I spent a day with a rental firm that hires out handling equipment by the week to warehouses, print shops and trade fairs. They want a self-driving platform cart: a flat deck for goods, with an upright mast at one end that carries a touchscreen and a stop button. Hirers get ten minutes of instruction. They drop totes on the deck, clip door frames and shove the cart aside by its mast.

What they ask for:

- It carries 80 kg in 600 × 400 mm totes, set down anywhere on the deck. The deck is no higher than 350 mm, and hirers can fix their own racks to it.
- It travels at 1 m/s or more and runs 7 hours on a charge.
- Laden, it climbs 1 in 12 ramps, stays put on them when the power fails, and crosses 5 mm door sills.
- It turns round on the spot in a 1 m aisle. It is at most 550 mm wide, so that two stand side by side in their vans.
- Two people lift it in, so it weighs at most 65 kg.
- The stop button is 1.0 to 1.3 m above the floor.
- It finds its own way through dry indoor halls and stops for people, to ISO 3691-4. One person can push a stopped cart out of a doorway.
- It recharges within 3 hours, by cord or at the firm's existing docks. These have two sprung contacts, one above the other, 26 mm apart, with their middle 125 mm above the floor and plus on top. They give 15 A and press with about 20 N each.
- A depot fitter with hand tools can change a tyre, the battery or any electronic unit between hires.

They expect to take 200 a year at about 9,000 euros each, which leaves us roughly 6,000 to build one. Processes and suppliers are open.

# The design

**Keeping the drive wheels on the floor**

I allow 55 kg for the cart. Laden it weighs 135 kg, or 1,324 N, and a 1 in 12 ramp pulls it back with 110 N.

The aisle settles where the drive wheels go. With both on an axle at mid-length, the cart spins about its own centre. The body is 775 × 476 mm with 50 mm corners and an 11 mm safety edge, so the far corner sweeps √(337.5² + 188²) + 61 = 447 mm, a circle of 895 mm. With the axle 250 mm nearer one end, the same body needs 1,356 mm.

Mid-length drive wheels need casters at both ends, and six wheels on a rigid frame don't all touch. At the foot of the ramp the middle pair would hang 305/12/2 = 12.7 mm in the air. Springs would push them down, but with the same force empty or laden. The 5 mm sill needs the most push. I estimate 430 N on the leading casters, and a 75 mm wheel needs 0.58 of its load to climb 5 mm, so 248 N. At a friction of 0.5 the springs would have to press with about 500 N, nearly the whole weight of an empty cart.

So each drive wheel shares a rocker with the rear caster behind it. The pivot is 117 mm from the drive axle and 188 mm from the caster's swivel. With the load in the middle, 188/422 = 45 % of the weight lies on the drive wheels, whatever the payload. Rubber buffers stop the rocker at ±5 degrees, which moves the wheel 18 mm against the plane of the casters.

**Where the height goes**

The battery, 130 mm tall, stands on the floor sheet between the wheels. The electronics lie on two trays, one at each end. Stacking the battery on the electronics would add 61 mm, the height of the computer with its plugs and tray, and put the deck at 357 mm; this way it is at 296.

One safety scanner sits at the leading end in a 58 mm slit between lid and deck. Two at opposite corners would see all round, but a second one is hard to fit into 6,000 euros. The leading deck posts leave this one a clear view to 127 degrees either side of straight ahead. Behind that there are only the safety edges, so reversing and docking are held to 0.15 m/s.

**The wheel holds its own motor**

Between the battery and the wheel's inner face there are 97 mm, which must hold rail, rocker and brake. An in-line gearmotor would run into the battery. I use direct-drive hub motors of 6 N m rated and 16 N m peak.

- Ramp: 110 N × 0.085 m = 9.3 N m of the pair's 12 rated. The rest covers rolling resistance up to 2.4 % of the weight.
- Sill: 248 N × 0.085 m = 21 N m of 32 peak, at a friction of about 0.45.
- Stopping from 1.2 m/s in 0.6 m: 162 N, or 14 N m. The scanner's field reaches 1 m.
- Holding: a spring-applied brake of 10 N m on each hub, 20 against 9.3.

A tote puts at most about 500 N on one drive wheel, when it lies across at the deck's rear edge, flush with one side. I double it for sills and drops and design for 1,000 N. The axle is fixed, 42CrMo4, 16 mm at its clamp, with a flat, and bored 10 for the leads. 1,000 N × 54 mm gives about 172 MPa there. The 6061 rocker, 40 mm thick, sees 1,000 N × 117 mm at its pivot bore, or 22 MPa. It turns on two PTFE-lined bushes on a C45 shaft through both frame rails. The shaft's overhung 20 mm journals carry wheel and caster: 1,000 N × 96 mm + 620 N × 61 mm = 134 N m, or 170 MPa. The hub runs on a 6002 and a 6003 bearing, 36.5 mm apart. Their inner rings slide on ground seats, so the motor closes with only a wave washer's light preload through the balls.

**Deck and mast**

The deck ends 350 mm behind the axle, a little short of the body. Were it as long as the body, a tote laid across at the rear edge would have its centre 187 mm behind the axle, beyond the posts. Both antennas sit under it, on the lid.

The deck is 5 mm 5052 aluminium and weighs 4.7 kg. The same plate in steel weighs 13.7 kg and would bring the cart to about 69 kg. With all 785 N on a line midway between the posts, 67 N m over 300 mm of plate gives 53 MPa. Eight M5 threads take the hirers' racks. Four posts stand on the flanges of two cross members. Under a tote laid across at the rear edge, flush with one side, the most loaded post takes 785 N × 232/340 = 536 N, 32 mm out from the fold, which is about 127 MPa in 3 mm S235. Doubled for a drop, it is 254 MPa, above the steel's 235, so the flanges need gussets or thicker sheet.

The mast is a welded box of 1.5 mm steel sheet. For a shove I take 150 N at its top, 125 N m at the deck. A 10 mm pad under the plate passes this into two ribs, 40 × 20 × 3 mm, at about 33 MPa.

**Two hundred a year**

A mould for a cover this size would have to be paid back by 200 carts a year, so there are none. The frame is laser-cut, folded S235 that locates itself by tabs and slots before welding. The shell is one hoop of 1.2 mm steel. Rockers are milled and the same on both sides; the hub parts are turned. All sheet steel on show is powder coated. I buy the motor parts, brakes, casters (60 kg each, loaded below 450 N), battery, driver, computer, scanner and switches.

**Leads, building and mending**

The battery is 25.6 V, 30 Ah. Stop button, safety edges and scanner feed one safety relay, which orders a quick stop, then cuts the drive torque, the brakes' supply and the contactor. Three phase cores and a sensor lead leave through each hollow axle and loop beside the battery to allow for the rocker's swing. Ducts carry the harness across the wheel bays. The mast's cables run under the deck to a plug.

Frame, deck and mast are welded and coated first. Hub motors and rockers are built on the bench and slid on to the pivot shaft. Then come the loaded trays, battery, shell, posts, lid, and the deck with its mast. For service, deck and lid come off, and the battery and every unit come out at the top, the inner units after a slide from under the cross members' flanges. A tyre is freed by three screws behind the wheel. Turned to the bottom, each is 25 mm above the floor and clear below the body, and the motor stays shut.

**Against the brief**

- Payload 80 kg: met when set down gently; missed for drops until the post flanges are stiffened. A tote that lies wholly on the deck has its centre between 27 mm ahead of and 50 mm behind the axle. One laid across at the rear edge overhangs both sides, and its centre is 350 − 200 = 150 mm behind the axle. There it pulls the body back about the pivots with 785 N × 33 mm = 26 N m, and the ramp adds some 35 if the load's centre is 150 mm above the deck; an empty cart rocks only at about 75 N × 1.08 m = 81 N m. The 20 N m left limit how hard it may pull away uphill; the driver's setting is to be worked out. The load's centre must stay between the posts, within 150 mm of the axle, on racks too; well behind them, the body rocks back on its stops.
- Deck 296 mm with threads for racks, width 498 mm, turning circle 895 mm, button top 1,150 mm: met. A tote laid across at the rear edge, flush with one side, widens the circle to 2 × √(350² + 362²) = 1,007 mm: missed. The deck must end 10 mm sooner, which gives 993 mm.
- Speed 1.2 m/s (810 degrees/s on an 85 mm radius): met.
- Mass: the pieces as drawn add up to about 60 kg, 5 more than I allowed but under 65; to be weighed. The laden weight grows by 4 %, so the ramp takes 9.7 of the pair's 12 N m and leaves 2.0 % of the weight for rolling resistance.
- Run time: 768 Wh at an estimated 105 W is 7.3 h; to be tested.
- Recharge: 30 Ah at 15 A is 2 h, plus a short taper at the end; met by cord, with a 15 A charger. At the dock to be tested: the safety edge stands 9.7 mm further out than the contact bars, and the dock's contacts must reach past it.
- Ramp: holding met; long climbs to be tested for motor heat.
- Sill: to be tested with the load in the middle. Missed from a standstill with a tote laid across against the mast, 127 mm ahead of the axle: 430 + 785 × 127/422 = 666 N on the leading casters needs 33 N m of 32 peak, at a friction near 1. Larger leading casters must be drawn.
- Finding its way by scanner and depth camera, and stopping for people to ISO 3691-4: to be tested. Missed for anyone lying down: the slit starts 212 mm up, above the standard's 200 mm test body. The scanner must look out lower, through the shell; its room among the leads there and its view to the sides are to be worked out.
- Pushing by hand: possible on a level floor while the battery has charge, since holding reset with the stop pressed lifts the brakes; the force is to be measured. Missed over a door sill, which takes up to 666 × 0.58 = 386 N from rest with one hand: it needs larger casters and a low push bar. Missed with a flat battery, as they have no hand release. They need one lever, low on the cart, that lifts both only while held and leaves a hand free to push; room for it must be found.
- Depot repair: battery and units met. Tyre to be tested: the shell's cut-out, 180 mm wide, clears it by 5 mm at the top and sides, so it comes off with the shell in place, where a cut-out of 170 mm would catch it. But it sits stretched from 124 to 128 mm, and has to be levered off its seat.
- Price: not costed; I need quotes to set against the 6,000 euros before release. The single scanner, sheet metal without moulds, gearless motors and common rocker serve it.

The weak spot is the mast. I estimate that 75 N at its head rocks the body of an empty cart back on its stops, and that a sideways shove of about 540 N × 189/1,120 = 91 N tips the cart. With 80 kg laid across at the deck's rear edge, (81 − 26) N m / 1.08 m = 51 N already rocks it on a level floor, and less does on a ramp. Hirers are told in their ten minutes to push low. As some won't, the mast needs a sprung foot that yields to any side before the cart rocks; its force and travel are to be worked out.

The model that follows doesn't have the lower scanner, the brakes' lever or the mast's sprung foot yet. Next, I draw and test these three; release waits for them and for the other open points above.

design.py (build123d, millimetres) builds the pieces and their assembly, and ends with product, the parts list, where each made piece names the folder of its shop programs. Its other words: bodies: what moves as one, the first standing still; joins: how the copies of a body hold; joints: a tree, each at 0 in the pose drawn; stops: copies that meet at the end of a range; rolls: how it runs on the floor; cables: drawn only; order: each copy with the way it comes from, and how far; show: about six seconds of the product at work; along: threaded on before the wire is fixed; carries: the load of its use; yearly: how many are made in a year; spec: the ratings, loads, sizes and flows of such a product; drives: what moves each axis; tools: tool points with their payload. Part 1 of 4:

FILE: design.py
"""Autonomous platform cart for 80 kg: two braked hub motors on rockers, four casters, a fixed deck and a mast with a touchscreen.

x runs along the body, away from the mast, which leads; z is up from the floor.
"""

from math import copysign, cos, isclose, radians, sin, tan

from build123d import *


# ---------------------------------------------------------------- sizes

CLEAR = {2.5: 2.7, 3: 3.4, 4: 4.5, 5: 5.5, 6: 6.6}  # clearance holes, ISO 273
PITCH = {2.5: 0.45, 3: 0.5, 4: 0.7, 5: 0.8, 6: 1, 22: 1}
CLINCH = {3: (4.2, 6.3, 1.5), 4: (5.4, 7.9, 2), 5: (6.4, 8.7, 2), 6: (8.7, 11, 4)}  # clinch nuts: hole, body, height
PANEL_HOLE, PANEL_KEY = 22.3, (3.2, 24.1)  # IEC 60947-5-1 panel hole, and its key notch: width, size over hole and notch
LEAD_IN = 0.5  # chamfer on seats, bores and shaft ends
PLAY = 0.2  # in tabs, slots and weld seams
BUTT_GAP = 0.01  # the ends of a hoop are clamped together for TIG welding
EDGE_BREAK = 0.3  # on the cut edges that a hand meets; a piece "as_cut" is its blank

# Body
BODY_L, BODY_W, CORNER_R = 775, 476, 50
SILL_Z, LID_Z, DECK_Z = 47, 210, 296  # underside of the body, top of the shell, top of the deck
SHELL_T, SHELL_H = 1.2, LID_Z - SILL_Z
INNER_X, INNER_Y = BODY_L / 2 - SHELL_T, BODY_W / 2 - SHELL_T
ARCH_R, ARCH_Z = 90, 85  # clears the tyre by 5, so that it comes off with the shell in place
SIDE_LIP, END_LIP = (530, 22), (340, 30)  # the shell's top flanges: length, width
RELIEF_W, RELIEF_H = 1.5, 3.2
LIGHT_Z, LIGHT_H, LIGHT_LEG, LIGHT_TAPER, LIGHT_TIP_R = 191, 12, 76, 36, 0.8  # the slot round each corner
LENS_T, LENS_LAP = 2, 3.5
LED_T, LED_H, LED_LEG = 4, 8, 68
HATCH_L, HATCH_H, HATCH_X, HATCH_Z, HATCH_PITCH = 135, 30, 222, 170, 116
HATCH_WINDOW = (96, 20)
BUMPER_OUT, BUMPER_H, BUMPER_GAP = 11, 21, 100
SILL_LIP, SILL_INSET, SIDE_TAB, END_TAB = 18, 10.5, (142, 50), (75, 180)  # the shell's feet: place of the screws, length
BUMPER_LEAD_Y, BUMPER_LEAD_Z = 40, 60
LID_T, LID_NOTCH = 2, (22, 234)
LID_TOP = LID_Z + LID_T
LID_SCREWS = [(x, y) for x in (-253, 0, 253) for y in (-224, 224)] + [(x, y) for x in (-374, 374) for y in (-150, 150)]
SCANNER_X, SCANNER_BASE, SCANNER_PITCH, SCANNER_MOUNT_T, SCANNER_WAY = -305, 70, 52, 4, 30
ANTENNA_AT, PATCH_AT, PATCH_SIZE = (336, -68), (299, -2), (30, 116, 6)
BUSH_AT, BUSH_HOLE = (134, -143), 18  # where the mast's cables enter the body
POST_WINDOW, BUSH_WINDOW = (54, 34), (56, 58)  # the top plate lifts off over the posts
LEAD_HOLE, GROMMET_GRIP = 7, 0.025  # for the bumpers' leads; a grommet's share of oversize
GROMMET_T, GROMMET_LIP, TRIM_GRIP = 1.5, 2, 0.4

# Charging bars at the leading end, and the isolator and charging socket in a recess of the right side
CHARGE_Z, CHARGE_BLOCK, CHARGE_PITCH, CHARGE_WINDOW = 125, (136, 56, 6), 120, (98, 46)
CONTACT, CONTACT_GAP, CONTACT_PITCH, CONTACT_SINK = (90, 12, 6), 26, 60, 3.5
TERMINAL_OFF, TERMINAL_WAY = 15, 11  # the lugs seat on the brass itself, through holes in the block
BLOCK_STUD, LOCK_NUT = (4, 15), (7, 5)
PANEL_Z, PANEL_PITCH, PANEL_WINDOW, RECESS_GAP = 162, 40, (84, 40, 4), 1.5

# Deck
POST_X, POST_Y, POST, POST_FOOT, POST_PITCH, POST_THREAD = 150, 170, 30, (50, 8), 40, 14
DECK_T, DECK_EDGE, RIM_T, DECK_SINK = 5, 26, 3, 13.5  # countersinks for ISO 10642, M6
DECK_END = 350  # behind the axle: the centre of a tote laid across comes no further back than the posts
DECK_L, DECK_MID = BODY_L / 2 + DECK_END, (DECK_END - BODY_L / 2) / 2
DECK_UNDER = DECK_Z - DECK_T
POST_H = DECK_UNDER - LID_Z
POSTS = [(x, y) for x in (-POST_X, POST_X) for y in (-POST_Y, POST_Y)]
FIXTURE_HOLES = [(x, side * y) for x, y in ((-225, POST_Y), (-100, 60), (200, 60), (320, POST_Y)) for side in (-1, 1)]
FIXTURE_SINK = 5 + 2 * EDGE_BREAK  # the mouths of these M5 holes
RIB, RIB_X, RIB_Y, RIB_L = (40, 20, 3), -319, 105, 650
RIB_VENT = 3  # in each cap: the rib breathes while it is welded and stoved
PAD, PAD_NOSE, PAD_HOLE = (130, 2 * RIB_Y - RIB[0], 10), 29, 7.5  # carries the mast's moment into the ribs
TIE_Z = (242, 256)
CLIP, CLIP_WALL, CLIP_X = (12, 19, 19), 1.5, (-250, -100)  # hold the mast's cables under the deck
COUPLER, COUPLER_PLUG, COUPLER_X = (24, 22, 18), (17, 18, 10), 60  # the deck unplugs here

# Mast
MAST_X, MAST_DEPTH, MAST_T, COVER_T, FOOT_T, MAST_CAP_T = -351, 48, 1.5, 1.2, 4, 3
COLUMN_H, NECK_L, HEAD_L = 504, 113, 231
NECK_LEAN, HEAD_LEAN, MAST_RADII = 13, 21, (180, 100)
COLUMN_W, HEAD_W, FLARE_TOP, FLARE_ANGLE, FLARE_R = 110, 250, 626, 35, 100  # widths
MAST_BOLTS, MAST_WAY = [(x, y) for x in (-12, 12) for y in (-38, 38)], (26, 40, 6)
SCREEN_GLASS, SCREEN_BODY, SCREEN_S, VESA = (165, 240, 2), (150, 226, 15), 140, 75  # VESA 75, M4
CLAMP_W, CLAMP_FOOT, CLAMP_TAIL = 20, 11, 7
CLAMP_PAD, CLAMP_GAP = (8, 3), 2  # foam, squeezed by a third
CLAMP_WEB, CLAMP_DROP = (SCREEN_BODY[0] - VESA) / 2 + 1, SCREEN_BODY[2] - MAST_T - CLAMP_GAP
HEAD_COVER, HEAD_WINDOW, HEAD_COVER_S = (150, 220), (120, 140), 153
NECK_COVER_W, NECK_COVER_S, NECK_WINDOW_W, COVER_EDGE = 112, (23, 77), 92, 7
CAMERA, CAMERA_S, CAMERA_PITCH, CAMERA_WINDOW = (24, 90, 20), 64, 78, (14, 64)
BUTTON_OFF, BUTTON_D, BUTTON_COLLAR, BUTTON_H, BUTTON_TRAVEL = 3, 34, 8, 23, 4
RESET_Y = 65  # beside the stop button

# Frame, with heights from the floor sheet's upper face
FLOOR_T, FRAME_T, TAB_L = 2, 3, 20
FLOOR_TOP = SILL_Z + FLOOR_T
WAIST, WING_X, FLOOR_GAP = 108, (106, 236), 1
RAIL_Y, RAIL_H, RAIL_LIP, RAIL_TABS = 102, 139, 28, (-300, -180, -60, 60, 180, 300)
CROSS_X, CROSS_W, CROSS_LIP, CROSS_TABS = 112, 420, 68, (-160, 0, 160)
CROSS_H, REAR_CROSS_FOOT, KEY_WAY = LID_Z - FLOOR_TOP, 46, 10  # the rear member clears the rockers; holes pass a key to the screws below
MIDDLE_WINDOW, MIDDLE_WINDOW_Z = (196, 78, 10), 106  # width, height, corner radius
DUCT, DUCT_WALL, DUCT_Y, DUCT_Z, DUCT_L = (45, 30, 3), 1.5, 155, 134, 236  # carries the harness across the wheel bay
RAIL_WINDOW, RAIL_WINDOW_Z, RAIL_CLIP = (60, 78, 8), 55, (-105.5, 126)  # for the leads of motor and brake
BRIDGE, BRIDGE_WINDOW = (90, 430, 22), (40, 190)
TRAY_BRIDGE_L, TRAY_BRIDGE_WINDOW = 220, (40, 130)
BATTERY, BATTERY_HANDLE, BATTERY_LIP, MAT_T = (200, 170, 130), (25, 120, 22), 20, 3
BATTERY_Z = FLOOR_TOP + FLOOR_T + MAT_T
STRAP_X, STRAP_W, STRAP_T, STRAP_Y = 55, 30, 3, 119
STRAP_PAD_Y, STRAP_PAD_T = 68, 6  # foam, squeezed by a third; it is drawn free, midway in its gap
STRAP_GAP = FLOOR_TOP + RAIL_H - BATTERY_Z - BATTERY[2]

# Casters
CASTER_X, CASTER_Y, CASTER_H, CASTER_D, CASTER_W, TRAIL = 305, 173, 100, 75, 30, 22
CASTER_PLATE, CASTER_PITCH = (60, 70, 3), (44, 54)
CASTER_TURNS = {(-1, -1): 30, (-1, 1): 30, (1, -1): -25, (1, 1): -25}
SHELF_Z = CASTER_H + FRAME_T  # top of the bridges, on which the trays lie

# Rockers, with x and z from the drive axle. Each joins a drive wheel to the rear caster behind it, so that
# the wheel takes its share of the payload and follows the floor; the payload's centre lies between the deck's posts.
SWING = 5  # degrees each way: the drive wheel rises or drops 18 against the plane of the casters
ROCKER_Y, ROCKER_W, ROCKER_R, ROCKER_EDGE = 134, 40, 7.5, 2
PIVOT_X, PIVOT_Z, PIVOT_BOSS = 117, -15, 17
ROCKER_HEAD, NOTCH_W, NOTCH_Z, NOSE_X = (86, 56), 56, -6.5, -104
TAIL_X, TAIL_UNDER, TAIL_HOLES = (240, 272), (-22, -7), [(x, y) for x in (247, 265) for y in (-12, 12)]
CAP, CAP_PITCH, ROCKER_THREAD = (42, 38, 10), (28, 22), 13
SEAT_T, SEAT_KNEE = 10, (-20, 8)  # the caster's seat: x and y at which it leaves the rocker's edge and meets the caster plate's
BUFFER, BUFFER_ARM = (20, 16.8, 3), 205
STOP_Z, STOP_PLATE = (-12, 47), (38, 49, 4)  # the stops' faces, from the pivot
PIVOT_BUSH, BUSH_FLANGE = (20, 23, 16.5), (30, 1.5)  # ISO 3547: bore, outside, length
BUSH_CORNER_R, BUSH_LEAD_IN = 1.5, 1.7  # ISO 3547: the radius under the flange; the chamfer of the bore, which clears it
SHAFT_D, SHAFT_WAY, JOURNAL_PLAY, END_PLAY, SHAFT_THREAD, END_WASHER = 25, 25.3, 0.04, 0.2, 15, (30, 3)
KEEPER, KEEPER_BITE, KEEPER_PITCH = (44, 15, 3), 4, 32  # lies in a slot of the shaft, which can then neither turn nor slide
JOURNAL_Y = (ROCKER_Y - ROCKER_W / 2 - BUSH_FLANGE[1] - END_PLAY / 2, ROCKER_Y + ROCKER_W / 2 + BUSH_FLANGE[1] + END_PLAY / 2)
KEEPER_Z = SHAFT_D / 2 - KEEPER_BITE + KEEPER[1] / 2  # its middle, from the pivot
GLUE_GAP = 0.04

# Hub motor: z runs outward from the middle of the tyre
WHEEL_D, TYRE_W, TYRE_EDGE, TRACK = 170, 46, 12, 416
AXLE_Z = WHEEL_D / 2
RIM_D, RIM_LIP, SEAT_D, FACE_D, FACE_Z, CONE_D = 134, 3, 128, 104, 29, 122
SECTOR_D, SECTOR_R, SPOKE_W, SPOKE_T, SPOKE_TURN, EYE_D = 100, 3, 5, 2.5, 64, (29, 21)
TYRE_BORE = 124  # stretched on to its seat
SKIRT_D, SKIRT_Z, RIM_TURN, RIM_SCREWS, RIM_THREAD, RIM_WAY = 112, 16, 30, 3, 7.1, 7.5  # the rim is screwed on from behind, and frees the tyre
ROTOR_D, MAGNET_D, MAGNET_Z, POLES = 112, (107, 101), (-19, 13), 30
STATOR_D, STATOR_BORE, STATOR_GRIP, STACK, COIL_Z, SLOTS = 100, 58, 0.09, 25, 16, 27
GROOVE, TONGUE = (3, 1.5), (2.9, 1.2)  # clock the stator to its carrier: width, depth
CAVITY_Z, BOSS_D, BOSS_Z = 20, 40, 15
OUTER_BEARING, INNER_BEARING, SEAL = (15, 32, 9, 20.4), (17, 35, 10, 22.8), (17, 28, 5)  # 6002, 6003: bore, outside, width, inner ring
OUTER_Z, INNER_Z, SEAL_Z, SEAL_GRIP, TIP_ROOM = 14, -23, -38, 0.2, 1
WAVE = (15.3, 20, 0.6)  # bore, outside, fitted height; it takes up the hub's length tolerance and preloads both bearings
SPIGOT_T, COVER_BOSS_D, COVER_PCD, COVER_SCREWS, COVER_THREAD = 2, 40, 120, 6, 11
HEX_FLATS, HEX_L, HEX_BLANK, HEX_LEAD_IN = 36, 10, 43, 3  # on the cover; it drives the brake's disc
BRAKE, DISC, DISC_Z, BRAKE_PCD, BRAKE_THREAD = (46, 94, 26), (70, 5), -36, 80, 12  # bore, outside, length
BRAKE_LEAD_R, LEAD_CLAMP = 37, (16, 1.5, 7)  # where the lead leaves the brake; its clamp: foot, thickness, post
SHANK_D, SHANK_PLAY, SHANK_TAPER, AXLE_FLAT, AXLE_BORE, COLLAR_D = 16, 0.04, 2, 7, 10, 22
SHANK_Z, AXLE_END = ROCKER_Y + ROCKER_W / 2 - TRACK / 2, ROCKER_Y - ROCKER_W / 2 - TRACK / 2
CARRIER_BORE, CARRIER_Z, CARRIER_LIP, GRIP = 20, 1, 62, 0.04
CARRIER_WINDOW = (21, 8, 70)  # radius, width, angle
KEY, KEY_Z, KEY_DEPTH, KEY_TOP = (5, 10), 7, 3, 12.3  # DIN 6885 A, one size under the seat's, as the press fit shares the torque
LEAD_SLOT, LEAD_SLOT_Z = (12, 7), -6.5
CORE_PITCH, CORE_Z = 3.3, -4  # three phases and the sensor lead lie in a square in the bore, and turn out through the slot here
ENCODER_D, ENCODER_W = 45, 3.5
HALL_R, HALL_ARC, HALL_Z, BOARD_T, ENCODER_TURN = (23, 49), 140, -17, 1.6, -50
SPACER_R, SPACER_FLATS, SPACER_STUD, SPACER_THREAD = 26, 4.5, 6, 7  # on two of the carrier's spokes
GAP_PAD, GAP_PAD_R = (12, 8, 1.5), 38.5  # between the windings and the thermistor

# Electronics
TRAY_T, TRAY_X, TRAY_Y = 3, (118, 358), 220
TRAY_WING, TRAY_NOSE, TRAY_PITCH = {-1: 252, 1: 232}, {-1: 130, 1: 110}, {-1: (50, 236), 1: (50, 170)}  # at the leading and the trailing end
TRAY_TOP = SHELF_Z + TRAY_T
TRAY_LUG, LUG_FOOT, PORT_PITCH, PORT_WINDOW = (90, 82), 40, 60, (42, 18)
PORT_RJ45, PORT_USB = -9, 9  # the service port's sockets, from its middle
BOARD, BOARD_AT, BOARD_PITCH, STANDOFF_H = (80, 60), (188, -120), (70, 50), 10
BOARD_Z = SHELF_Z + STANDOFF_H
BOARD_SOCKETS = {"can": (-24, 24), "supply": (-9, 24), "status": (7, 24), "computer": (23, 24), "relay": (-22, -24), "front lights": (-2, -24), "rear lights": (18, -24)}
PLUG, PLUG_IN, SOCKET_H, STUD_H = (10, 8, 14), 7, 5, 8
# Each unit: its middle, its size, its screws, its keyed sockets and its stud terminals
UNITS = {
    "Motor driver": (
        (-185, 0), (97, 150, 32), [(x, y) for x in (-42, 42) for y in (-69, 69)],
        {
            "left motor": (30, -48), "left encoder": (10, -48), "left brake": (10, -64), "right motor": (30, 48), "right encoder": (10, 48), "right brake": (10, 64),
            "can": (-10, -64), "safety": (-28, -58), "battery": (36, 0),
        },
        {"+": (-38, -26), "-": (-38, 0)},
    ),
    "Converter": ((-190, 165), (74, 74, 32), [(0, -31), (0, 31)], {"in": (24, -26), "router": (24, 20), "computer": (24, -4)}, {}),
    "Safety relay": (
        (-192, -168), (100, 72, 25), [(0, -30), (0, 30)],
        {
            "supply": (-40, 26), "coil": (-40, 8), "mirror": (-40, -10), "front edge": (-40, -28), "driver": (-20, 26), "scanner": (-20, 8), "charger": (-20, -10),
            "stop": (30, 20), "creep": (12, 9), "rear edge": (30, -2), "status": (30, -24),
        },
        {},
    ),
    "Main fuse": ((-192, 102), (64, 44, 20), [(0, -16), (0, 16)], {}, {"in": (24, 0), "out": (-24, 12), "charge": (-24, -12)}),
    "Contactor": ((-305, -72), (52, 42, 42), [(0, -15), (0, 15)], {"coil": (14, -11), "mirror": (-14, -11)}, {"in": (-14, 10), "out": (14, 10)}),
    "Precharge resistor": ((-250, -66), (16, 56, 15), [(0, -22), (0, 22)], {}, {"in": (0, -8), "out": (0, 8)}),
    "Fuse block": (
        (-305, 5), (64, 96, 26), [(-12, -41), (-12, 41)],
        {"safety": (23, -39), "converter": (23, 39), "board": (23, -22)},
        {"drive": (-2, -20), "+": (0, 39), "-": (23, 20), "drive -": (23, 2), "dock -": (-23, 8), "socket -": (-23, 28)},
    ),
    "Charge diode": ((-305, 80), (46, 34, 20), [(-12, -10), (12, -10)], {}, {"dock": (-15, 8), "socket": (0, 8), "out": (15, 8)}),
    "Computer": (
        (195, 25), (140, 150, 46), [(x, y) for x in (-58, 58) for y in (-48, 48)],
        {"screen": (-32, -64), "camera": (-12, -64), "service": (7, -64), "board": (26, -64), "lan": (52, -64), "supply": (-10, 64), "scanner": (-34, 64), "speaker": (30, 64)}, {},
    ),
    "Router": ((316, 0), (64, 96, 26), [(0, -16), (0, 36)], {"lan": (-20, -14), "service": (-20, -36), "supply": (-20, 36), "wlan": (20, -20), "mobile": (2, -36)}, {}),
    "Speaker": ((204, 170), (56, 56, 24), [(-22, -22), (22, 22)], {"in": (20, -22)}, {}),
}
POWER_UNITS, CONTROL_UNITS = [n for n, u in UNITS.items() if u[0][0] < 0], [n for n, u in UNITS.items() if u[0][0] > 0]
UNIT_FOOT, UNIT_WELL, UNIT_THREAD = 3, 9, 7


# ---------------------------------------------------------------- places


def at(point, way):
    """The place at a point whose z points that way."""
    return Location(Plane(point, z_dir=way))


def within(frames, *places):
    """The same places in several frames."""
    return [frame * place for frame in frames for place in places]


def grid(x, y):
    """The corners of a rectangular pattern."""
    return [(i * x / 2, j * y / 2) for i in (-1, 1) for j in (-1, 1)]


def polar(radius, angle):
    return radius * cos(radians(angle)), radius * sin(radians(angle))


def unit_screws(names):
    return [(UNITS[name][0][0] + x, UNITS[name][0][1] + y) for name in names for x, y in UNITS[name][2]]


UP, DOWN = (0, 0, 1), (0, 0, -1)
TURNS = [Rot(0, 0, 0), Rot(0, 0, 180)]  # left side or trailing end, then right side or leading end
CORNERS = [Pos(x * (BODY_L / 2 - CORNER_R), y * (BODY_W / 2 - CORNER_R), LIGHT_Z) * Rot(0, 0, 90 * k) for k, (x, y) in enumerate(((1, 1), (-1, 1), (-1, -1), (1, -1)))]
ROCKERS = [Pos(0, side * ROCKER_Y, AXLE_Z) for side in (-1, 1)]
PIVOT = Pos(PIVOT_X, 0, AXLE_Z + PIVOT_Z)
HUBS = [turn * Pos(0, -TRACK / 2, AXLE_Z) * Rot(90, 0, 0) for turn in TURNS]
CASTERS = [Pos(x * CASTER_X, y * CASTER_Y, 0) for x, y in CASTER_TURNS]
FORKS = [place * Rot(0, 0, turn) for place, turn in zip(CASTERS, CASTER_TURNS.values())]
FRONT = Location(Plane((-BODY_L / 2, 0, 0), x_dir=(0, -1, 0), z_dir=(-1, 0, 0)))  # on the leading face: y up, z outward
MAST = Pos(MAST_X, 0, DECK_Z)
NECK = Pos(0, 0, COLUMN_H) * Rot(0, -NECK_LEAN, 0)  # on the mast: z along it, x toward the deck
HEAD = Pos((NECK * Pos(0, 0, NECK_L)).position) * Rot(0, HEAD_LEAN, 0)
SPINE = [(p.X, p.Z) for p in (Vector(), NECK.position, HEAD.position, (HEAD * Pos(0, 0, HEAD_L)).position)]
MAST_OUT, MAST_IN = MAST_DEPTH / 2, MAST_DEPTH / 2 - MAST_T
SILL_SCREWS = grid(2 * SIDE_TAB[0], BODY_W - 2 * SILL_INSET) + grid(BODY_L - 2 * SILL_INSET, 2 * END_TAB[0])
BUMPER_LEADS = [at((end * INNER_X, -BUMPER_LEAD_Y, BUMPER_LEAD_Z), (-end, 0, 0)) for end in (-1, 1)]
LEADING_CROSS = TURNS[1] * Plane.YZ.offset(CROSS_X + FRAME_T).location * Pos(0, FLOOR_TOP)  # its outer face
RAIL_FACES = within(TURNS, Plane.XZ.offset(RAIL_Y + FRAME_T).location)
HATCH_SCREWS = [at((HATCH_X + x, -BODY_W / 2, HATCH_Z), (0, -1, 0)) for x in (-HATCH_PITCH / 2, HATCH_PITCH / 2)]
CHARGE_STUDS = [FRONT * at((x, CHARGE_Z, 0), DOWN) for x in (-CHARGE_PITCH / 2, CHARGE_PITCH / 2)]
DOCK_BLOCK = FRONT * Pos(0, CHARGE_Z, -SHELL_T - CHARGE_BLOCK[2])
RECESS = Location(Plane((-HATCH_X, TRAY_Y + TRAY_T, PANEL_Z), x_dir=(-1, 0, 0), z_dir=(0, 1, 0)))  # on the outer face of the power tray's lug
RECESS_DEPTH = BODY_W / 2 - TRAY_Y - TRAY_T
PANEL = [RECESS * Pos(x, 0) for x in (-PANEL_PITCH / 2, PANEL_PITCH / 2)]
RIBS = [Pos(RIB_X, y, DECK_UNDER - RIB[1] / 2) for y in (-RIB_Y, RIB_Y)]
POST_SCREWS = [(x + side * POST_PITCH / 2, y) for x, y in POSTS for side in (-1, 1)]
HEAD_COVER_HOLES = grid(HEAD_COVER[0] - 2 * COVER_EDGE, HEAD_COVER[1] - 2 * COVER_EDGE)
HEAD_COVER_PLACE = HEAD * Pos(MAST_OUT, 0, HEAD_COVER_S) * Rot(0, 90, 0)
HEAD_COVER_SCREWS = [HEAD_COVER_PLACE * Pos(x, y) for x, y in HEAD_COVER_HOLES]
NECK_COVER_ROWS = [(NECK, NECK_COVER_S[0] + COVER_EDGE), (HEAD, NECK_COVER_S[1] - COVER_EDGE)]
NECK_COVER_SCREWS = [limb * at((MAST_OUT, side * (NECK_COVER_W / 2 - COVER_EDGE), s), (1, 0, 0)) for limb, s in NECK_COVER_ROWS for side in (-1, 1)]
SCREEN = HEAD * Pos(-MAST_OUT, 0, SCREEN_S) * Rot(0, -90, 0)  # x up the head, z toward the operator
CLAMPS = [SCREEN * Pos(x, y, -SCREEN_BODY[2]) * Rot(0, 0, 0 if x > 0 else 180) * Rot(180, 0, 0) for x, y in grid(VESA, VESA)]
CAMERA_PLACE = NECK * Pos(-MAST_IN, 0, CAMERA_S) * Rot(0, -90, 0)
CAMERA_SCREWS = [CAMERA_PLACE * Pos(0, y, MAST_T) for y in (-CAMERA_PITCH / 2, CAMERA_PITCH / 2)]
BUTTON, RESET = (HEAD * Pos(BUTTON_OFF, y, HEAD_L) for y in (0, RESET_Y))
PORT = Location(Plane((HATCH_X, -TRAY_Y, HATCH_Z), x_dir=(1, 0, 0), z_dir=(0, -1, 0)))  # on the inner face of the control tray's lug
COVER_HOLES = [polar(COVER_PCD / 2, 360 * k / COVER_SCREWS) for k in range(COVER_SCREWS)]
RIM_HOLES = [polar(COVER_PCD / 2, RIM_TURN + 360 * k / RIM_SCREWS) for k in range(RIM_SCREWS)]
BRAKE_HOLES = [polar(BRAKE_PCD / 2, angle) for angle in (30, 150, 210, 330)]
HALL_HOLES = [polar(SPACER_R, angle) for angle in (30, 150)]
SPACER_HOLES = [polar(SPACER_R, angle) for angle in (120, 240)]
HALL = Pos(0, 0, HALL_Z) * Rot(180, 0, 0)  # in the hub
CONTACT_SCREWS = grid(CONTACT_PITCH, CONTACT_GAP)
CONTACT_HOLES = [(-CONTACT_PITCH / 2, 0), (-TERMINAL_OFF, 0), (CONTACT_PITCH / 2, 0)]
CONTACT_BACK = CHARGE_BLOCK[2] - CONTACT_SINK
TERMINALS = [(-side * TERMINAL_OFF, side * CONTACT_GAP / 2) for side in (1, -1)]  # plus above, minus below
STRAP_SCREWS = [turn * Pos(x, -STRAP_Y, FLOOR_TOP + RAIL_H) for turn in TURNS for x in (-STRAP_X, STRAP_X)]
TRAY_SCREWS = {end: [(end * CASTER_X + x, y) for x, y in grid(*TRAY_PITCH[end])] for end in (1, -1)}
BUFFERS = [  # under and on a rocker's nose, each leaning so that it meets its stop squarely
    Pos(PIVOT_X, 0, PIVOT_Z) * Rot(0, SWING, 0) * Pos(-BUFFER_ARM, 0, STOP_Z[0] + BUFFER[2]),
    Pos(PIVOT_X, 0, PIVOT_Z) * Rot(0, -SWING, 0) * Pos(-BUFFER_ARM, 0, STOP_Z[1] - BUFFER[2]) * Rot(180, 0, 0),
]
STOP_Y = RAIL_Y + FRAME_T + STOP_PLATE[1] / 2
STOP_PLATES = [(side * STOP_Y, AXLE_Z + PIVOT_Z + z) for side in (-1, 1) for z in (STOP_Z[0] - STOP_PLATE[2] / 2, STOP_Z[1] + STOP_PLATE[2] / 2)]
SHAFT_ENDS = [PIVOT * at((0, side * JOURNAL_Y[1], 0), (0, side, 0)) for side in (-1, 1)]
RAIL_CLIPS = [Pos(RAIL_CLIP[0], side * RAIL_Y, FLOOR_TOP + RAIL_CLIP[1]) * Rot(-side * 90, 0, 0) for side in (-1, 1)]
KEEPER_PLACE = RAIL_FACES[0] * Pos(PIVOT_X, AXLE_Z + PIVOT_Z + KEEPER_Z)
KEEPER_HOLES = [(x, 0) for x in (-KEEPER_PITCH / 2, KEEPER_PITCH / 2)]
SEATS = [Pos(CASTER_X, side * CASTER_Y, CASTER_H + SEAT_T / 2) * Rot(90 - side * 90, 0, 0) for side in (-1, 1)]  # the left one is turned over
SEAT_HOLES = [(x - CASTER_X, y + ROCKER_Y - CASTER_Y) for x, y in TAIL_HOLES] + grid(*CASTER_PITCH)
BOARD_SCREWS = [(BOARD_AT[0] + x, BOARD_AT[1] + y) for x, y in grid(*BOARD_PITCH)]
BOARD_HOLES = [Pos(x, y, SHELF_Z) for x, y in BOARD_SCREWS]
MAST_COVER_SCREWS = within([MAST], *HEAD_COVER_SCREWS, *NECK_COVER_SCREWS)

# Fasteners by their job; the z of each place points the way from which it is fitted. Thread lock is a dry nylon patch.
FASTENERS = {
    "Keeper nut": [KEEPER_PLACE * at((x, y, -FRAME_T), DOWN) for x, y in KEEPER_HOLES],
    "Strap nut": within(STRAP_SCREWS, at((0, 0, -FRAME_T), DOWN)),
    "Tray nut": [at((x, y, CASTER_H), DOWN) for screws in TRAY_SCREWS.values() for x, y in screws],
    "Post nut": [at((x, y, LID_Z - FRAME_T), DOWN) for x, y in POST_SCREWS],
    "Caster screw, thread lock": within(CASTERS[:2], *[Pos(x, y, SHELF_Z) for x, y in grid(*CASTER_PITCH)]),
    "Keeper screw, thread lock": [KEEPER_PLACE * Pos(x, y, KEEPER[2]) for x, y in KEEPER_HOLES],
    "Pivot screw, thread lock": within(SHAFT_ENDS, Pos(0, 0, END_WASHER[1])),
    "Seat screw, thread lock": [Pos(CASTER_X + x, side * (CASTER_Y + y), CASTER_H + SEAT_T) for side in (-1, 1) for x, y in SEAT_HOLES],
    "Cap screw, thread lock": within(ROCKERS, *[at((x, y, -AXLE_FLAT - CAP[2]), DOWN) for x, y in grid(*CAP_PITCH)]),
    "Brake screw, thread lock": within(HUBS, *[at((x, y, AXLE_END), DOWN) for x, y in BRAKE_HOLES]),
    "Hall screw, thread lock": within(HUBS, *[HALL * Pos(x, y, BOARD_T) for x, y in HALL_HOLES]),
    "Rim screw, thread lock": within(HUBS, *[Rot(0, 0, SPOKE_TURN) * at((x, y, -TYRE_W / 2), DOWN) for x, y in RIM_HOLES]),
    "Hub screw, thread lock": within(HUBS, *[Rot(0, 0, SPOKE_TURN) * at((x, y, -TYRE_W / 2 - RIM_LIP), DOWN) for x, y in COVER_HOLES]),
    "Strap screw, thread lock": within(STRAP_SCREWS, Pos(0, 0, STRAP_T)),
    "Tray screw, thread lock": [Pos(x, y, TRAY_TOP) for screws in TRAY_SCREWS.values() for x, y in screws],
    "Unit nut": [at((x, y, SHELF_Z), DOWN) for x, y in unit_screws(UNITS)],
    "Unit screw, thread lock": [Pos(x, y, TRAY_TOP + UNIT_FOOT) for x, y in unit_screws(UNITS)],
    "Board screw, thread lock": within(BOARD_HOLES, Pos(0, 0, STANDOFF_H + BOARD_T)),
    "Port screw, thread lock": [PORT * Pos(x, 0, TRAY_T) for x in (-PORT_PITCH / 2, PORT_PITCH / 2)],
    "Shell nut": [at((x, y, LID_Z - SHELL_T), DOWN) for x, y in LID_SCREWS] + within(HATCH_SCREWS, at((0, 0, -SHELL_T), DOWN)),
    "Sill nut": [Pos(x, y, FLOOR_TOP + SHELL_T) for x, y in SILL_SCREWS],
    "Shell screw, thread lock": [at((x, y, SILL_Z), DOWN) for x, y in SILL_SCREWS],
    "Hatch screw, thread lock": within(HATCH_SCREWS, Pos(0, 0, SHELL_T)),
    "Contact screw, thread lock": [DOCK_BLOCK * at((x, y, 0), DOWN) for x, y in CONTACT_SCREWS],
    "Terminal screw": [DOCK_BLOCK * at((x, y, CONTACT_BACK), DOWN) for x, y in TERMINALS],
    "Block nut": within(CHARGE_STUDS, Pos(0, 0, SHELL_T + CHARGE_BLOCK[2])),
    "Panel nut": within(PANEL, at((0, 0, -TRAY_T), DOWN)) + within([MAST * BUTTON, MAST * RESET], at((0, 0, -MAST_CAP_T), DOWN)),
    "Plate screw, thread lock": [Pos(x, y, LID_TOP) for x, y in LID_SCREWS],
    "Scanner screw, thread lock": [at((SCANNER_X + x, y, LID_Z), DOWN) for x, y in grid(SCANNER_PITCH, SCANNER_PITCH)],
    "Post screw, thread lock": [Pos(x, y, LID_Z + POST_FOOT[1]) for x, y in POST_SCREWS],
    "Deck screw, thread lock": [Pos(x, y, DECK_Z) for x, y in POSTS],
    "Foot nut": [MAST * Pos(x, y, FOOT_T) for x, y in MAST_BOLTS],
    "Mast screw, thread lock": [MAST * at((x, y, -DECK_T - PAD[2]), DOWN) for x, y in MAST_BOLTS],
    "Cover nut": within(MAST_COVER_SCREWS, at((0, 0, -MAST_T), DOWN)),
    "Cover screw, thread lock": within(MAST_COVER_SCREWS, Pos(0, 0, COVER_T)),
    "Screen screw, thread lock": [MAST * clamp * Pos(0, 0, MAST_T) for clamp in CLAMPS],
    "Camera screw, thread lock": within([MAST], *CAMERA_SCREWS),
}


# ---------------------------------------------------------------- sketches and holes that several pieces share


def band(points, radii, near, far, plane=Plane.XY):
    """A bent strip's section: it lies from near to far on the left of a line through the points, whose corners have those radii."""
    points = [Vector(p) for p in points]
    ways = [(b - a).normalized() for a, b in zip(points, points[1:])]
    lefts = [Vector(-way.Y, way.X) for way in ways]
    with BuildSketch(plane) as section:
        with BuildLine():
            for off in (near, far):
                last = points[0] + lefts[0] * off
                for k, radius in enumerate(radii):
                    back = radius * tan(radians(ways[k].get_angle(ways[k + 1])) / 2)
                    start = points[k + 1] - ways[k] * back + lefts[k] * off
                    Line(last, start)
                    last = points[k + 1] + ways[k + 1] * back + lefts[k + 1] * off
                    TangentArc(start, last, tangent=ways[k])
                Line(last, points[-1] + lefts[-1] * off)
            for k in (0, -1):
                Line(points[k] + lefts[k] * near, points[k] + lefts[k] * far)
        make_face()
    return section.sketch


def folded(points, t, plane):
    """The section of sheet t thick on the left of a line through the points, with inside radii of t."""
    turns = [(Vector(b) - Vector(a)).cross(Vector(c) - Vector(b)).Z for a, b, c in zip(points, points[1:], points[2:])]
    return band(points, [2 * t if turn > 0 else t for turn in turns], 0, t, plane)


def corners(profile):
    """The points (radius, z) of a turned piece's half section, from rows (diameter, z) or (diameter, z, chamfer)."""
    points = []
    for k, (d, z, *broken) in enumerate(profile):
        corner = Vector(d / 2, z)
        neighbours = [Vector(row[0] / 2, row[1]) for row in (profile[k - 1], profile[(k + 1) % len(profile)])]
        points += [corner + (p - corner).normalized() * broken[0] for p in neighbours] if broken else [corner]
    return points


def turned(profile):
    with BuildSketch(Plane.XZ) as section:
        with BuildLine():
            Polyline(corners(profile), close=True)
        make_face()
    return section.sketch


def panel(plane, middle, width, height, radius):
    """A rectangle with round corners."""
    with BuildSketch(plane) as sketch:
        with Locations(middle):
            RectangleRounded(width, height, radius)
    return sketch.sketch


def rounded(rows, plane=Plane.XY):
    """A polygon from rows (x, y) or (x, y, corner radius)."""
    with BuildSketch(plane) as sketch:
        Polygon(*[row[:2] for row in rows], align=None)
        for x, y, radius in (row for row in rows if len(row) > 2):
            fillet(sketch.vertices().sort_by_distance((x, y, 0))[0], radius)
    return sketch.sketch


def hexagon(flats, plane=Plane.XY):
    with BuildSketch(plane) as sketch:
        RegularPolygon(flats / 2, 6, major_radius=False)
    return sketch.sketch


def sector(inner, outer, middle, angle, plane=Plane.XY):
    """A piece of a ring."""
    with BuildSketch(plane) as sketch:
        with BuildLine():
            arcs = [CenterArc((0, 0), r, middle - angle / 2, angle) for r in (inner, outer)]
            for end in (0, 1):
                Line(arcs[0] @ end, arcs[1] @ end)
        make_face()
    return sketch.sketch


def pierce(places, d, reach=12):
    """Round holes in the piece being built, at places or at points of its XY plane."""
    with BuildSketch(*[Plane(p if isinstance(p, Location) else Pos(p)) for p in places]) as holes:
        Circle(d / 2)
    extrude(holes.sketch, amount=reach, both=True, mode=Mode.SUBTRACT)


def pierce_keyed(places, reach=4):
    """Panel holes with their key notches, in the piece being built."""
    with BuildSketch(*[Plane(place) for place in places]) as holes:
        Circle(PANEL_HOLE / 2)
        Rectangle(PANEL_KEY[0], PANEL_KEY[1] - PANEL_HOLE / 2, align=(Align.CENTER, Align.MIN))
    extrude(holes.sketch, amount=reach, both=True, mode=Mode.SUBTRACT)


def tap(places, d, depth, spare=3):
    """Blind tapped holes in the piece being built: the thread, and the drill's hole, some pitches deeper, with its point."""
    core, run_out = d - PITCH[d], depth + spare * PITCH[d]
    with BuildPart() as hole:
        revolve(turned([(0, 0), (d, 0), (d, -depth), (core, -depth), (core, -run_out), (0, -run_out - 0.3 * core)]), Axis.Z)
    add([place * hole.part for place in places], mode=Mode.SUBTRACT)


def cut_edges(sheet, t):
    """The edges of the outline and cut-outs on both faces of a sheet t thick; round holes stay square, for screws and clinch nuts."""
    normals = {}
    for face in sheet.faces():
        for edge in face.edges():
            if not edge.is_closed and not isclose(edge.length, t, abs_tol=0.01):
                normals.setdefault(edge, []).append(face.normal_at(edge @ 0.5))
    return [edge for edge, sides in normals.items() if sides[0].get_angle(sides[-1]) > 45]


def ring(bore, outside, width):
    with BuildPart() as piece:
        revolve(turned([(bore, 0), (outside, 0), (outside, width), (bore, width)]), Axis.Z)
    return piece.part


BASE = (Align.CENTER, Align.CENTER, Align.MIN)
HUNG = (Align.CENTER, Align.CENTER, Align.MAX)


# ---------------------------------------------------------------- shell


def light_slot():
    """The slot for one corner light, about the corner's centre: a leg along each wall, which tapers to its tip."""
    with BuildPart() as slot:
        with BuildSketch(Plane.XZ.offset(-CORNER_R - 1)) as leg:
            with BuildLine():
                Polyline((-LIGHT_LEG + LIGHT_TAPER, LIGHT_H), (0, LIGHT_H), (0, 0), (-LIGHT_LEG, 0), (-LIGHT_LEG, 2))
                TangentArc((-LIGHT_LEG + LIGHT_TAPER, LIGHT_H), (-LIGHT_LEG, 2), tangent=(-1, 0))
            make_face()
            fillet(leg.vertices().group_by(Axis.X)[0], LIGHT_TIP_R)
        extrude(amount=4)
        mirror(about=Plane((0, 0, 0), z_dir=(1, -1, 0)))
        Box(CORNER_R + 1, CORNER_R + 1, LIGHT_H, align=Align.MIN)
    return slot.part


def make_shell(as_cut=False):
    """One hoop with rolled corners and a seam at the trailing end, welded and ground flush; flanges on top carry the top plate, tabs below stand on the floor."""
    down = Pos(0, 0, -SILL_Z)
    walls = [(Plane.YZ, BODY_W / 2, SIDE_LIP, SIDE_TAB[1], (-SIDE_TAB[0], SIDE_TAB[0])), (Plane.XZ, BODY_L / 2, END_LIP, END_TAB[1], (0,))]
    with BuildPart() as shell:
        with BuildSketch():
            RectangleRounded(BODY_L, BODY_W, CORNER_R)
            RectangleRounded(2 * INNER_X, 2 * INNER_Y, CORNER_R - SHELL_T, mode=Mode.SUBTRACT)
        extrude(amount=SHELL_H)
        for plane, wall, (lip_length, lip_width), tab_length, tabs in walls:
            lip = [(wall, SHELL_H - RELIEF_H), (wall, SHELL_H), (wall - lip_width, SHELL_H)]
            tab = [(wall - SILL_LIP, FLOOR_T), (wall, FLOOR_T), (wall, FLOOR_T + RELIEF_H)]
            flanges = [(0, lip, lip_length, SHELL_H, RELIEF_H)] + [(off, tab, tab_length, 0, FLOOR_T + RELIEF_H) for off in tabs]
            for turn in TURNS:
                for off, section, length, edge, relief in flanges:
                    side = Plane(turn * plane.offset(off).location)
                    with BuildSketch(side):
                        with Locations((wall, edge)):
                            Rectangle(4 * SHELL_T, 2 * relief)
                    extrude(amount=length / 2 + RELIEF_W, both=True, mode=Mode.SUBTRACT)
                    extrude(folded(section, SHELL_T, side), amount=length / 2, both=True)
        with BuildSketch(Plane.XZ):  # wheel arches
            with Locations((0, ARCH_Z - SILL_Z)):
                Circle(ARCH_R)
                Rectangle(2 * ARCH_R, ARCH_Z, align=(Align.CENTER, Align.MAX))
        extrude(amount=BODY_W, both=True, mode=Mode.SUBTRACT)
        slot = light_slot()
        add([down * corner * slot for corner in CORNERS], mode=Mode.SUBTRACT)
        extrude(panel(Plane.XZ, (HATCH_X, HATCH_Z - SILL_Z), *HATCH_WINDOW, 3), amount=BODY_W, mode=Mode.SUBTRACT)
        extrude(panel(Plane(down * FRONT), (0, CHARGE_Z), *CHARGE_WINDOW, 4), amount=3, both=True, mode=Mode.SUBTRACT)
        extrude(panel(Plane(down * RECESS), (0, 0), *PANEL_WINDOW), amount=2 * RECESS_DEPTH, mode=Mode.SUBTRACT)
        pierce([down * p for p in CHARGE_STUDS], BLOCK_STUD[0], 3)
        pierce([down * p for p in HATCH_SCREWS] + [(x, y, SHELL_H) for x, y in LID_SCREWS], CLINCH[4][0], 3)
        pierce([(x, y, FLOOR_T) for x, y in SILL_SCREWS], CLINCH[4][0], 3)
        pierce([down * p for p in BUMPER_LEADS], LEAD_HOLE, 3)
        if as_cut:  # the seam is still open
            with Locations((BODY_L / 2, 0, 0)):
                Box(3 * END_LIP[1], BUTT_GAP, SHELL_H, align=BASE, mode=Mode.SUBTRACT)
        else:
            fillet(cut_edges(shell.part, SHELL_T), EDGE_BREAK)
    return shell.part


def corner_strip(leg, near, far, z):
    """A strip's section inside a corner of the shell, from near to far off the wall."""
    r = CORNER_R - SHELL_T
    return band([(r, -leg), (r, r), (-leg, r)], [r], near, far, Plane.XY.offset(z))


def make_light_lens():
    with BuildPart() as lens:
        extrude(corner_strip(LIGHT_LEG + LENS_LAP, 0, LENS_T, -LENS_LAP), amount=LIGHT_H + 2 * LENS_LAP, dir=UP)
    return lens.part


def make_light_strip():
    with BuildPart() as strip:
        extrude(corner_strip(LED_LEG, LENS_T, LENS_T + LED_T, (LIGHT_H - LED_H) / 2), amount=LED_H, dir=UP)
    return strip.part


def make_hatch():
    with BuildPart() as hatch:
        extrude(panel(Plane.XY, (0, 0), HATCH_L, HATCH_H, 5), amount=SHELL_T)
        pierce([(-HATCH_PITCH / 2, 0), (HATCH_PITCH / 2, 0)], CLEAR[4])
    return hatch.part


def make_bumper():
    """A safety edge with preformed corners; it stays on the shell when that is lifted off."""
    x, y = BODY_L / 2, BODY_W / 2
    with BuildPart() as bumper:
        with BuildLine() as way:
            FilletPolyline((BUMPER_GAP, -y), (x, -y), (x, y), (BUMPER_GAP, y), radius=CORNER_R)
        with BuildSketch(Plane((BUMPER_GAP, -y, 0), x_dir=(0, -1, 0), z_dir=(-1, 0, 0))) as section:
            Rectangle(BUMPER_OUT, BUMPER_H, align=Align.MIN)
            fillet(section.vertices().group_by(Axis.X)[-1], 7)
        sweep(path=way.line)
    return bumper.part


def make_top_plate(as_cut=False):
    """A lid: it lies on the cross members, is screwed to the shell, and carries none of the payload."""
    with BuildPart() as plate:
        with BuildSketch():
            RectangleRounded(BODY_L, BODY_W, CORNER_R)
            with Locations((-BODY_L / 2, 0), (BODY_L / 2, 0)):
                RectangleRounded(2 * LID_NOTCH[0], LID_NOTCH[1], 8, mode=Mode.SUBTRACT)
            with Locations(*POSTS):
                RectangleRounded(*POST_WINDOW, 3, mode=Mode.SUBTRACT)
            with Locations((POST_X + POST_WINDOW[0] / 2, -POST_Y - POST_WINDOW[1] / 2)):
                RectangleRounded(*BUSH_WINDOW, 3, align=(Align.MAX, Align.MIN), mode=Mode.SUBTRACT)
        extrude(amount=LID_T)
        pierce(LID_SCREWS, CLEAR[4] + 1)
        pierce([(SCANNER_X + x, y) for x, y in grid(SCANNER_PITCH, SCANNER_PITCH)], CLEAR[4])
        pierce([(SCANNER_X, 0)], SCANNER_WAY)
        pierce([ANTENNA_AT], 6.5)  # SMA bulkhead
        if not as_cut:
            chamfer(cut_edges(plate.part, LID_T), EDGE_BREAK)
    return plate.part


def make_scanner_mount():
    with BuildPart() as mount:
        extrude(panel(Plane.XY, (0, 0), SCANNER_BASE, SCANNER_BASE, 5), amount=SCANNER_MOUNT_T)
        pierce(grid(SCANNER_PITCH, SCANNER_PITCH), CLEAR[4])
        pierce([(0, 0)], SCANNER_WAY)
    return mount.part


def make_charging_block():
    """Lies behind the shell and insulates the two contact bars, which stand well back from the safety edge."""
    length, height, t = CHARGE_BLOCK
    with BuildPart() as block:
        extrude(panel(Plane.XY, (0, 0), length, height, 8), amount=t)
        with BuildSketch(Plane.XY.offset(t)):
            with GridLocations(0, CONTACT_GAP, 1, 2):
                SlotOverall(CONTACT[0] + 2 * PLAY, CONTACT[1] + 2 * PLAY)
        extrude(amount=-CONTACT_SINK, mode=Mode.SUBTRACT)
        pierce(CONTACT_SCREWS, CLEAR[4])
        pierce(TERMINALS, TERMINAL_WAY)
        pierce([(-CHARGE_PITCH / 2, 0), (CHARGE_PITCH / 2, 0)], CLEAR[4] + 0.5)
    return block.part


def make_charging_contact():
    with BuildPart() as contact:
        with BuildSketch():
            SlotOverall(*CONTACT[:2])
        extrude(amount=CONTACT[2])
        pierce(CONTACT_HOLES, 4)
    return contact.part


# ---------------------------------------------------------------- deck


def make_deck_post():
    with BuildPart() as post:
        Box(POST_FOOT[0], POST, POST_FOOT[1], align=BASE)
        Box(POST, POST, POST_H, align=BASE)
        pierce([(-POST_PITCH / 2, 0), (POST_PITCH / 2, 0)], CLEAR[5])
        tap([Pos(0, 0, POST_H)], 6, POST_THREAD)
    return post.part


def make_deck_plate(as_cut=False):
    with BuildPart() as plate:
        extrude(panel(Plane.XY, (DECK_MID, 0), DECK_L, BODY_W, CORNER_R), amount=DECK_T)
        with Locations(*[(x, y, DECK_T) for x, y in POSTS]):
            CounterSinkHole(CLEAR[6] / 2, DECK_SINK / 2, counter_sink_angle=90)
        pierce(FIXTURE_HOLES, 5)
        pierce([(MAST_X + x, y) for x, y in MAST_BOLTS], CLEAR[6] + 0.4)
        extrude(panel(Plane.XY, (MAST_X, 0), *MAST_WAY), amount=DECK_T, mode=Mode.SUBTRACT)
        if not as_cut:
            chamfer(cut_edges(plate.part, DECK_T), EDGE_BREAK)
            with Locations(*[(x, y, DECK_T) for x, y in FIXTURE_HOLES]):
                CounterSinkHole(5 / 2, FIXTURE_SINK / 2, counter_sink_angle=90)
    return plate.part


def make_deck_rim(as_cut=False):
    with BuildPart() as rim:
        with BuildSketch():
            with Locations((DECK_MID, 0)):
                RectangleRounded(DECK_L, BODY_W, CORNER_R)
                RectangleRounded(DECK_L - 2 * RIM_T, BODY_W - 2 * RIM_T, CORNER_R - RIM_T, mode=Mode.SUBTRACT)
            if as_cut:  # the seam is still open
                with Locations((DECK_END, 0)):
                    Rectangle(4 * RIM_T, BUTT_GAP, mode=Mode.SUBTRACT)
        extrude(amount=DECK_EDGE - DECK_T)
        if not as_cut:
            fillet(rim.edges().group_by(Axis.Z)[0], EDGE_BREAK)
    return rim.part


def make_deck_rib():
    width, height, wall = RIB
    with BuildPart() as rib:
        with BuildSketch(Plane.YZ):
            Rectangle(width, height)
            Rectangle(width - 2 * wall, height - 2 * wall, mode=Mode.SUBTRACT)
        extrude(amount=RIB_L)
    return rib.part


def make_rib_cap():
    with BuildPart() as cap:
        Box(*RIB, align=BASE)
        pierce([(0, 0)], RIB_VENT)
    return cap.part


def make_mast_pad():
    with BuildPart() as pad:
        with Locations((PAD[0] / 2 - PAD_NOSE, 0)):
            Box(*PAD, align=BASE)
        pierce(MAST_BOLTS, PAD_HOLE)
        extrude(panel(Plane.XY, (0, 0), *MAST_WAY), amount=PAD[2], mode=Mode.SUBTRACT)
    return pad.part


# ---------------------------------------------------------------- mast


def flare(near, far, plane):
    """The mast's right edge seen from behind, from near to far inside its outer face."""
    rise = (HEAD_W - COLUMN_W) / 2 / tan(radians(FLARE_ANGLE))
    edge = [(COLUMN_W / 2, 0), (COLUMN_W / 2, FLARE_TOP - rise), (HEAD_W / 2, FLARE_TOP), (HEAD_W / 2, 2 * FLARE_TOP)]
    return band(edge, [FLARE_R, 2 * MAST_T], near, far, plane)


def make_mast_side_right(as_cut=False):
    with BuildPart() as side:
        extrude(flare(0, MAST_T, Plane.YZ), amount=HEAD_L, both=True)
        extrude(band(SPINE, MAST_RADII, -MAST_OUT, MAST_OUT, Plane.XZ), amount=HEAD_W, both=True, mode=Mode.INTERSECT)
        if not as_cut:
            fillet(cut_edges(side.part, MAST_T), EDGE_BREAK)
    return side.part


def make_mast_side_left(as_cut=False):
    with BuildPart() as side:
        add(make_mast_side_right(as_cut))
        mirror(about=Plane.XZ, mode=Mode.REPLACE)
    return side.part


def mast_skin(near, far):
    """A strip that follows the mast's curve and fills the width between its sides."""
    with BuildSketch() as room:
        Rectangle(2 * HEAD_W, 2 * FLARE_TOP, align=(Align.CENTER, Align.MIN))
        edge = flare(0, MAST_T + PLAY, Plane.XY)
        add([edge, edge.mirror(Plane.YZ)], mode=Mode.SUBTRACT)
    with BuildPart() as skin:
        extrude(band(SPINE, MAST_RADII, near, far, Plane.XZ), amount=HEAD_W, both=True)
        extrude(Plane.YZ * room.faces().sort_by(Axis.X)[1], amount=HEAD_L, both=True, mode=Mode.INTERSECT)
    return skin.part

def make_mast_front(as_cut=False):
    with BuildPart() as front:
        add(mast_skin(MAST_IN, MAST_OUT))
        extrude(panel(Plane(SCREEN), (0, 0), SCREEN_BODY[0] + 1, SCREEN_BODY[1] + 1, 3), amount=5, both=True, mode=Mode.SUBTRACT)
        extrude(panel(Plane(CAMERA_PLACE), (0, 0), CAMERA_WINDOW[0] + 1, CAMERA_WINDOW[1] + 1, 6), amount=5, both=True, mode=Mode.SUBTRACT)
        pierce(CAMERA_SCREWS, CLEAR[3])
        if not as_cut:
            fillet(cut_edges(front.part, MAST_T), EDGE_BREAK)
    return front.part


def neck_line(margin):
    """The stretch of the spine under the neck cover, less a margin at each end."""
    ends = [(limb * Pos(0, 0, s)).position for limb, s in ((NECK, NECK_COVER_S[0] + margin), (HEAD, NECK_COVER_S[1] - margin))]
    return [(ends[0].X, ends[0].Z), SPINE[2], (ends[1].X, ends[1].Z)]


def make_mast_back(as_cut=False):
    with BuildPart() as back:
        add(mast_skin(-MAST_OUT, -MAST_IN))
        extrude(panel(Plane(HEAD_COVER_PLACE), (0, 0), *HEAD_WINDOW, 5), amount=5, both=True, mode=Mode.SUBTRACT)
        extrude(band(neck_line(2 * COVER_EDGE), MAST_RADII[1:], -MAST_OUT - 1, 0, Plane.XZ), amount=NECK_WINDOW_W / 2, both=True, mode=Mode.SUBTRACT)
        pierce(HEAD_COVER_SCREWS + NECK_COVER_SCREWS, CLINCH[3][0])
        if not as_cut:
            fillet(cut_edges(back.part, MAST_T), EDGE_BREAK)
    return back.part


def make_mast_cap():
    with BuildPart() as cap:
        Box(2 * MAST_IN - PLAY, HEAD_W - 2 * MAST_T - PLAY, MAST_CAP_T, align=HUNG)
        pierce_keyed([Pos(BUTTON_OFF, y) for y in (0, RESET_Y)])
    return cap.part


def make_mast_foot():
    with BuildPart() as foot:
        Box(2 * MAST_IN - PLAY, COLUMN_W - 2 * MAST_T - PLAY, FOOT_T, align=BASE)
        pierce(MAST_BOLTS, CLINCH[6][0])
        extrude(panel(Plane.XY, (0, 0), *MAST_WAY), amount=FOOT_T, mode=Mode.SUBTRACT)
    return foot.part


def make_head_cover(as_cut=False):
    with BuildPart() as cover:
        extrude(panel(Plane.XY, (0, 0), *HEAD_COVER, 4), amount=COVER_T)
        pierce(HEAD_COVER_HOLES, CLEAR[3] + 0.4)
        if not as_cut:
            fillet(cut_edges(cover.part, COVER_T), EDGE_BREAK)
    return cover.part


def make_neck_cover():
    with BuildPart() as cover:
        extrude(band(neck_line(0), MAST_RADII[1:], -MAST_OUT - COVER_T, -MAST_OUT, Plane.XZ), amount=NECK_COVER_W / 2, both=True)
        pierce(NECK_COVER_SCREWS, CLEAR[3] + 0.6)
    return cover.part


def make_screen_clamp():
    """Screwed to the screen's back, it presses its pad on the inside of the mast's front."""
    section = [(-CLAMP_TAIL, 0), (CLAMP_WEB, 0), (CLAMP_WEB, -CLAMP_DROP), (CLAMP_WEB + CLAMP_FOOT, -CLAMP_DROP)]
    with BuildPart() as clamp:
        extrude(folded(section, MAST_T, Plane.XZ), amount=CLAMP_W / 2, both=True)
        pierce([(0, 0)], CLEAR[4])
    return clamp.part


def make_clamp_pad():
    with BuildPart() as pad:
        extrude(panel(Plane.XY, (0, 0), CLAMP_PAD[0], CLAMP_W, 1), amount=-CLAMP_PAD[1])
    return pad.part


# ---------------------------------------------------------------- frame


def make_floor(as_cut=False):
    """Cut away for the wheels and casters; the shell is screwed to its six ends from below."""
    with BuildPart() as floor:
        with BuildSketch() as blank:
            Rectangle(2 * (INNER_X - FLOOR_GAP), 2 * WAIST)
            with GridLocations(sum(WING_X), 0, 2, 1):
                Rectangle(WING_X[1] - WING_X[0], 2 * (INNER_Y - FLOOR_GAP))
            fillet(blank.vertices(), 4)
            with Locations(*[(x, side * (RAIL_Y + FRAME_T / 2)) for x in RAIL_TABS for side in (-1, 1)]):
                Rectangle(TAB_L + 2 * PLAY, FRAME_T + PLAY, mode=Mode.SUBTRACT)
            with Locations(*[(-CROSS_X - FRAME_T / 2, y) for y in CROSS_TABS]):
                Rectangle(FRAME_T + PLAY, TAB_L + 2 * PLAY, mode=Mode.SUBTRACT)
        extrude(amount=FLOOR_T)
        pierce(SILL_SCREWS, CLEAR[4] + 1)
        if not as_cut:
            chamfer([edge for face in floor.faces().filter_by(Plane.XY) for edge in face.outer_wire().edges()], EDGE_BREAK)
    return floor.part


def make_rail():
    """Tall between the cross members; low beyond them, under the trays and bridges. Either end takes the pivot shaft."""
    inside, shelf, pivot = BRIDGE[0] / 2 - 2 * FRAME_T, SHELF_Z - FLOOR_TOP, AXLE_Z + PIVOT_Z - FLOOR_TOP
    notch, seat, sunk = CASTER_X - BRIDGE[0] / 2 - 2 * PLAY, CASTER_H - FLOOR_TOP, shelf - BRIDGE[2] - 2 * PLAY
    with BuildPart() as rail:
        extrude(folded([(0, 0), (0, RAIL_H), (-RAIL_LIP, RAIL_H)], FRAME_T, Plane.YZ), amount=CROSS_X, both=True)
        with BuildSketch(Plane.XZ):
            Polygon((0, 0), (CASTER_X + inside, 0), (CASTER_X + inside, seat), (CASTER_X - inside, seat), (CASTER_X - inside, sunk), (notch, sunk), (notch, shelf), (0, shelf), align=None)
            mirror(about=Plane.YZ)
            with Locations(*[(x, 0) for x in RAIL_TABS]):
                Rectangle(TAB_L, 2 * FLOOR_T)
        extrude(amount=FRAME_T)
        with BuildSketch(Plane.XZ):
            with Locations((0, RAIL_WINDOW_Z)):
                RectangleRounded(*RAIL_WINDOW)
            with Locations((-PIVOT_X, pivot), (PIVOT_X, pivot)):
                Circle(SHAFT_WAY / 2)
            with Locations(*[(PIVOT_X + x, pivot + KEEPER_Z) for x, _ in KEEPER_HOLES]):
                Circle(CLINCH[4][0] / 2)
        extrude(amount=FRAME_T, mode=Mode.SUBTRACT)
        pierce([(x, RAIL_Y - STRAP_Y, RAIL_H) for x in (-STRAP_X, STRAP_X)], CLINCH[4][0])
    return rail.part


def cross_member(foot, screws):
    """Straddles both rails; its flange carries two deck posts, and has holes over the screws that lie under it."""
    with BuildPart() as member:
        extrude(folded([(CROSS_LIP, CROSS_H), (0, CROSS_H), (0, foot)], FRAME_T, Plane.XZ), amount=CROSS_W / 2, both=True)
        with BuildSketch(Plane.YZ):
            with GridLocations(2 * RAIL_Y + FRAME_T, 0, 2, 1):
                Rectangle(FRAME_T + PLAY, 2 * (SHELF_Z - FLOOR_TOP + PLAY))
            with Locations((0, MIDDLE_WINDOW_Z)):
                RectangleRounded(*MIDDLE_WINDOW)
            with Locations((-DUCT_Y, DUCT_Z), (DUCT_Y, DUCT_Z)):
                RectangleRounded(*DUCT)
        extrude(amount=FRAME_T, mode=Mode.SUBTRACT)
        pierce([(x - CROSS_X, y, CROSS_H) for x, y in POST_SCREWS if x > 0], CLINCH[5][0])
        pierce([(x - CROSS_X, y, CROSS_H) for x, y in screws if x < CROSS_X + CROSS_LIP], KEY_WAY)
    return member.part


def make_cross_member():
    """The leading one: it stands on the floor, and takes the tabs of the rockers' stops."""
    with BuildPart() as member:
        add(cross_member(0, [(-x, -y) for x, y in unit_screws(POWER_UNITS)]))
        with BuildSketch(Plane.YZ):
            with Locations(*[(y, 0) for y in CROSS_TABS]):
                Rectangle(TAB_L, 2 * FLOOR_T)
        extrude(amount=FRAME_T)
        with BuildSketch(Plane.YZ):
            with Locations(*[(y, z - FLOOR_TOP) for y, z in STOP_PLATES]):
                Rectangle(TAB_L + 2 * PLAY, STOP_PLATE[2] + PLAY)
        extrude(amount=FRAME_T, mode=Mode.SUBTRACT)
    return member.part
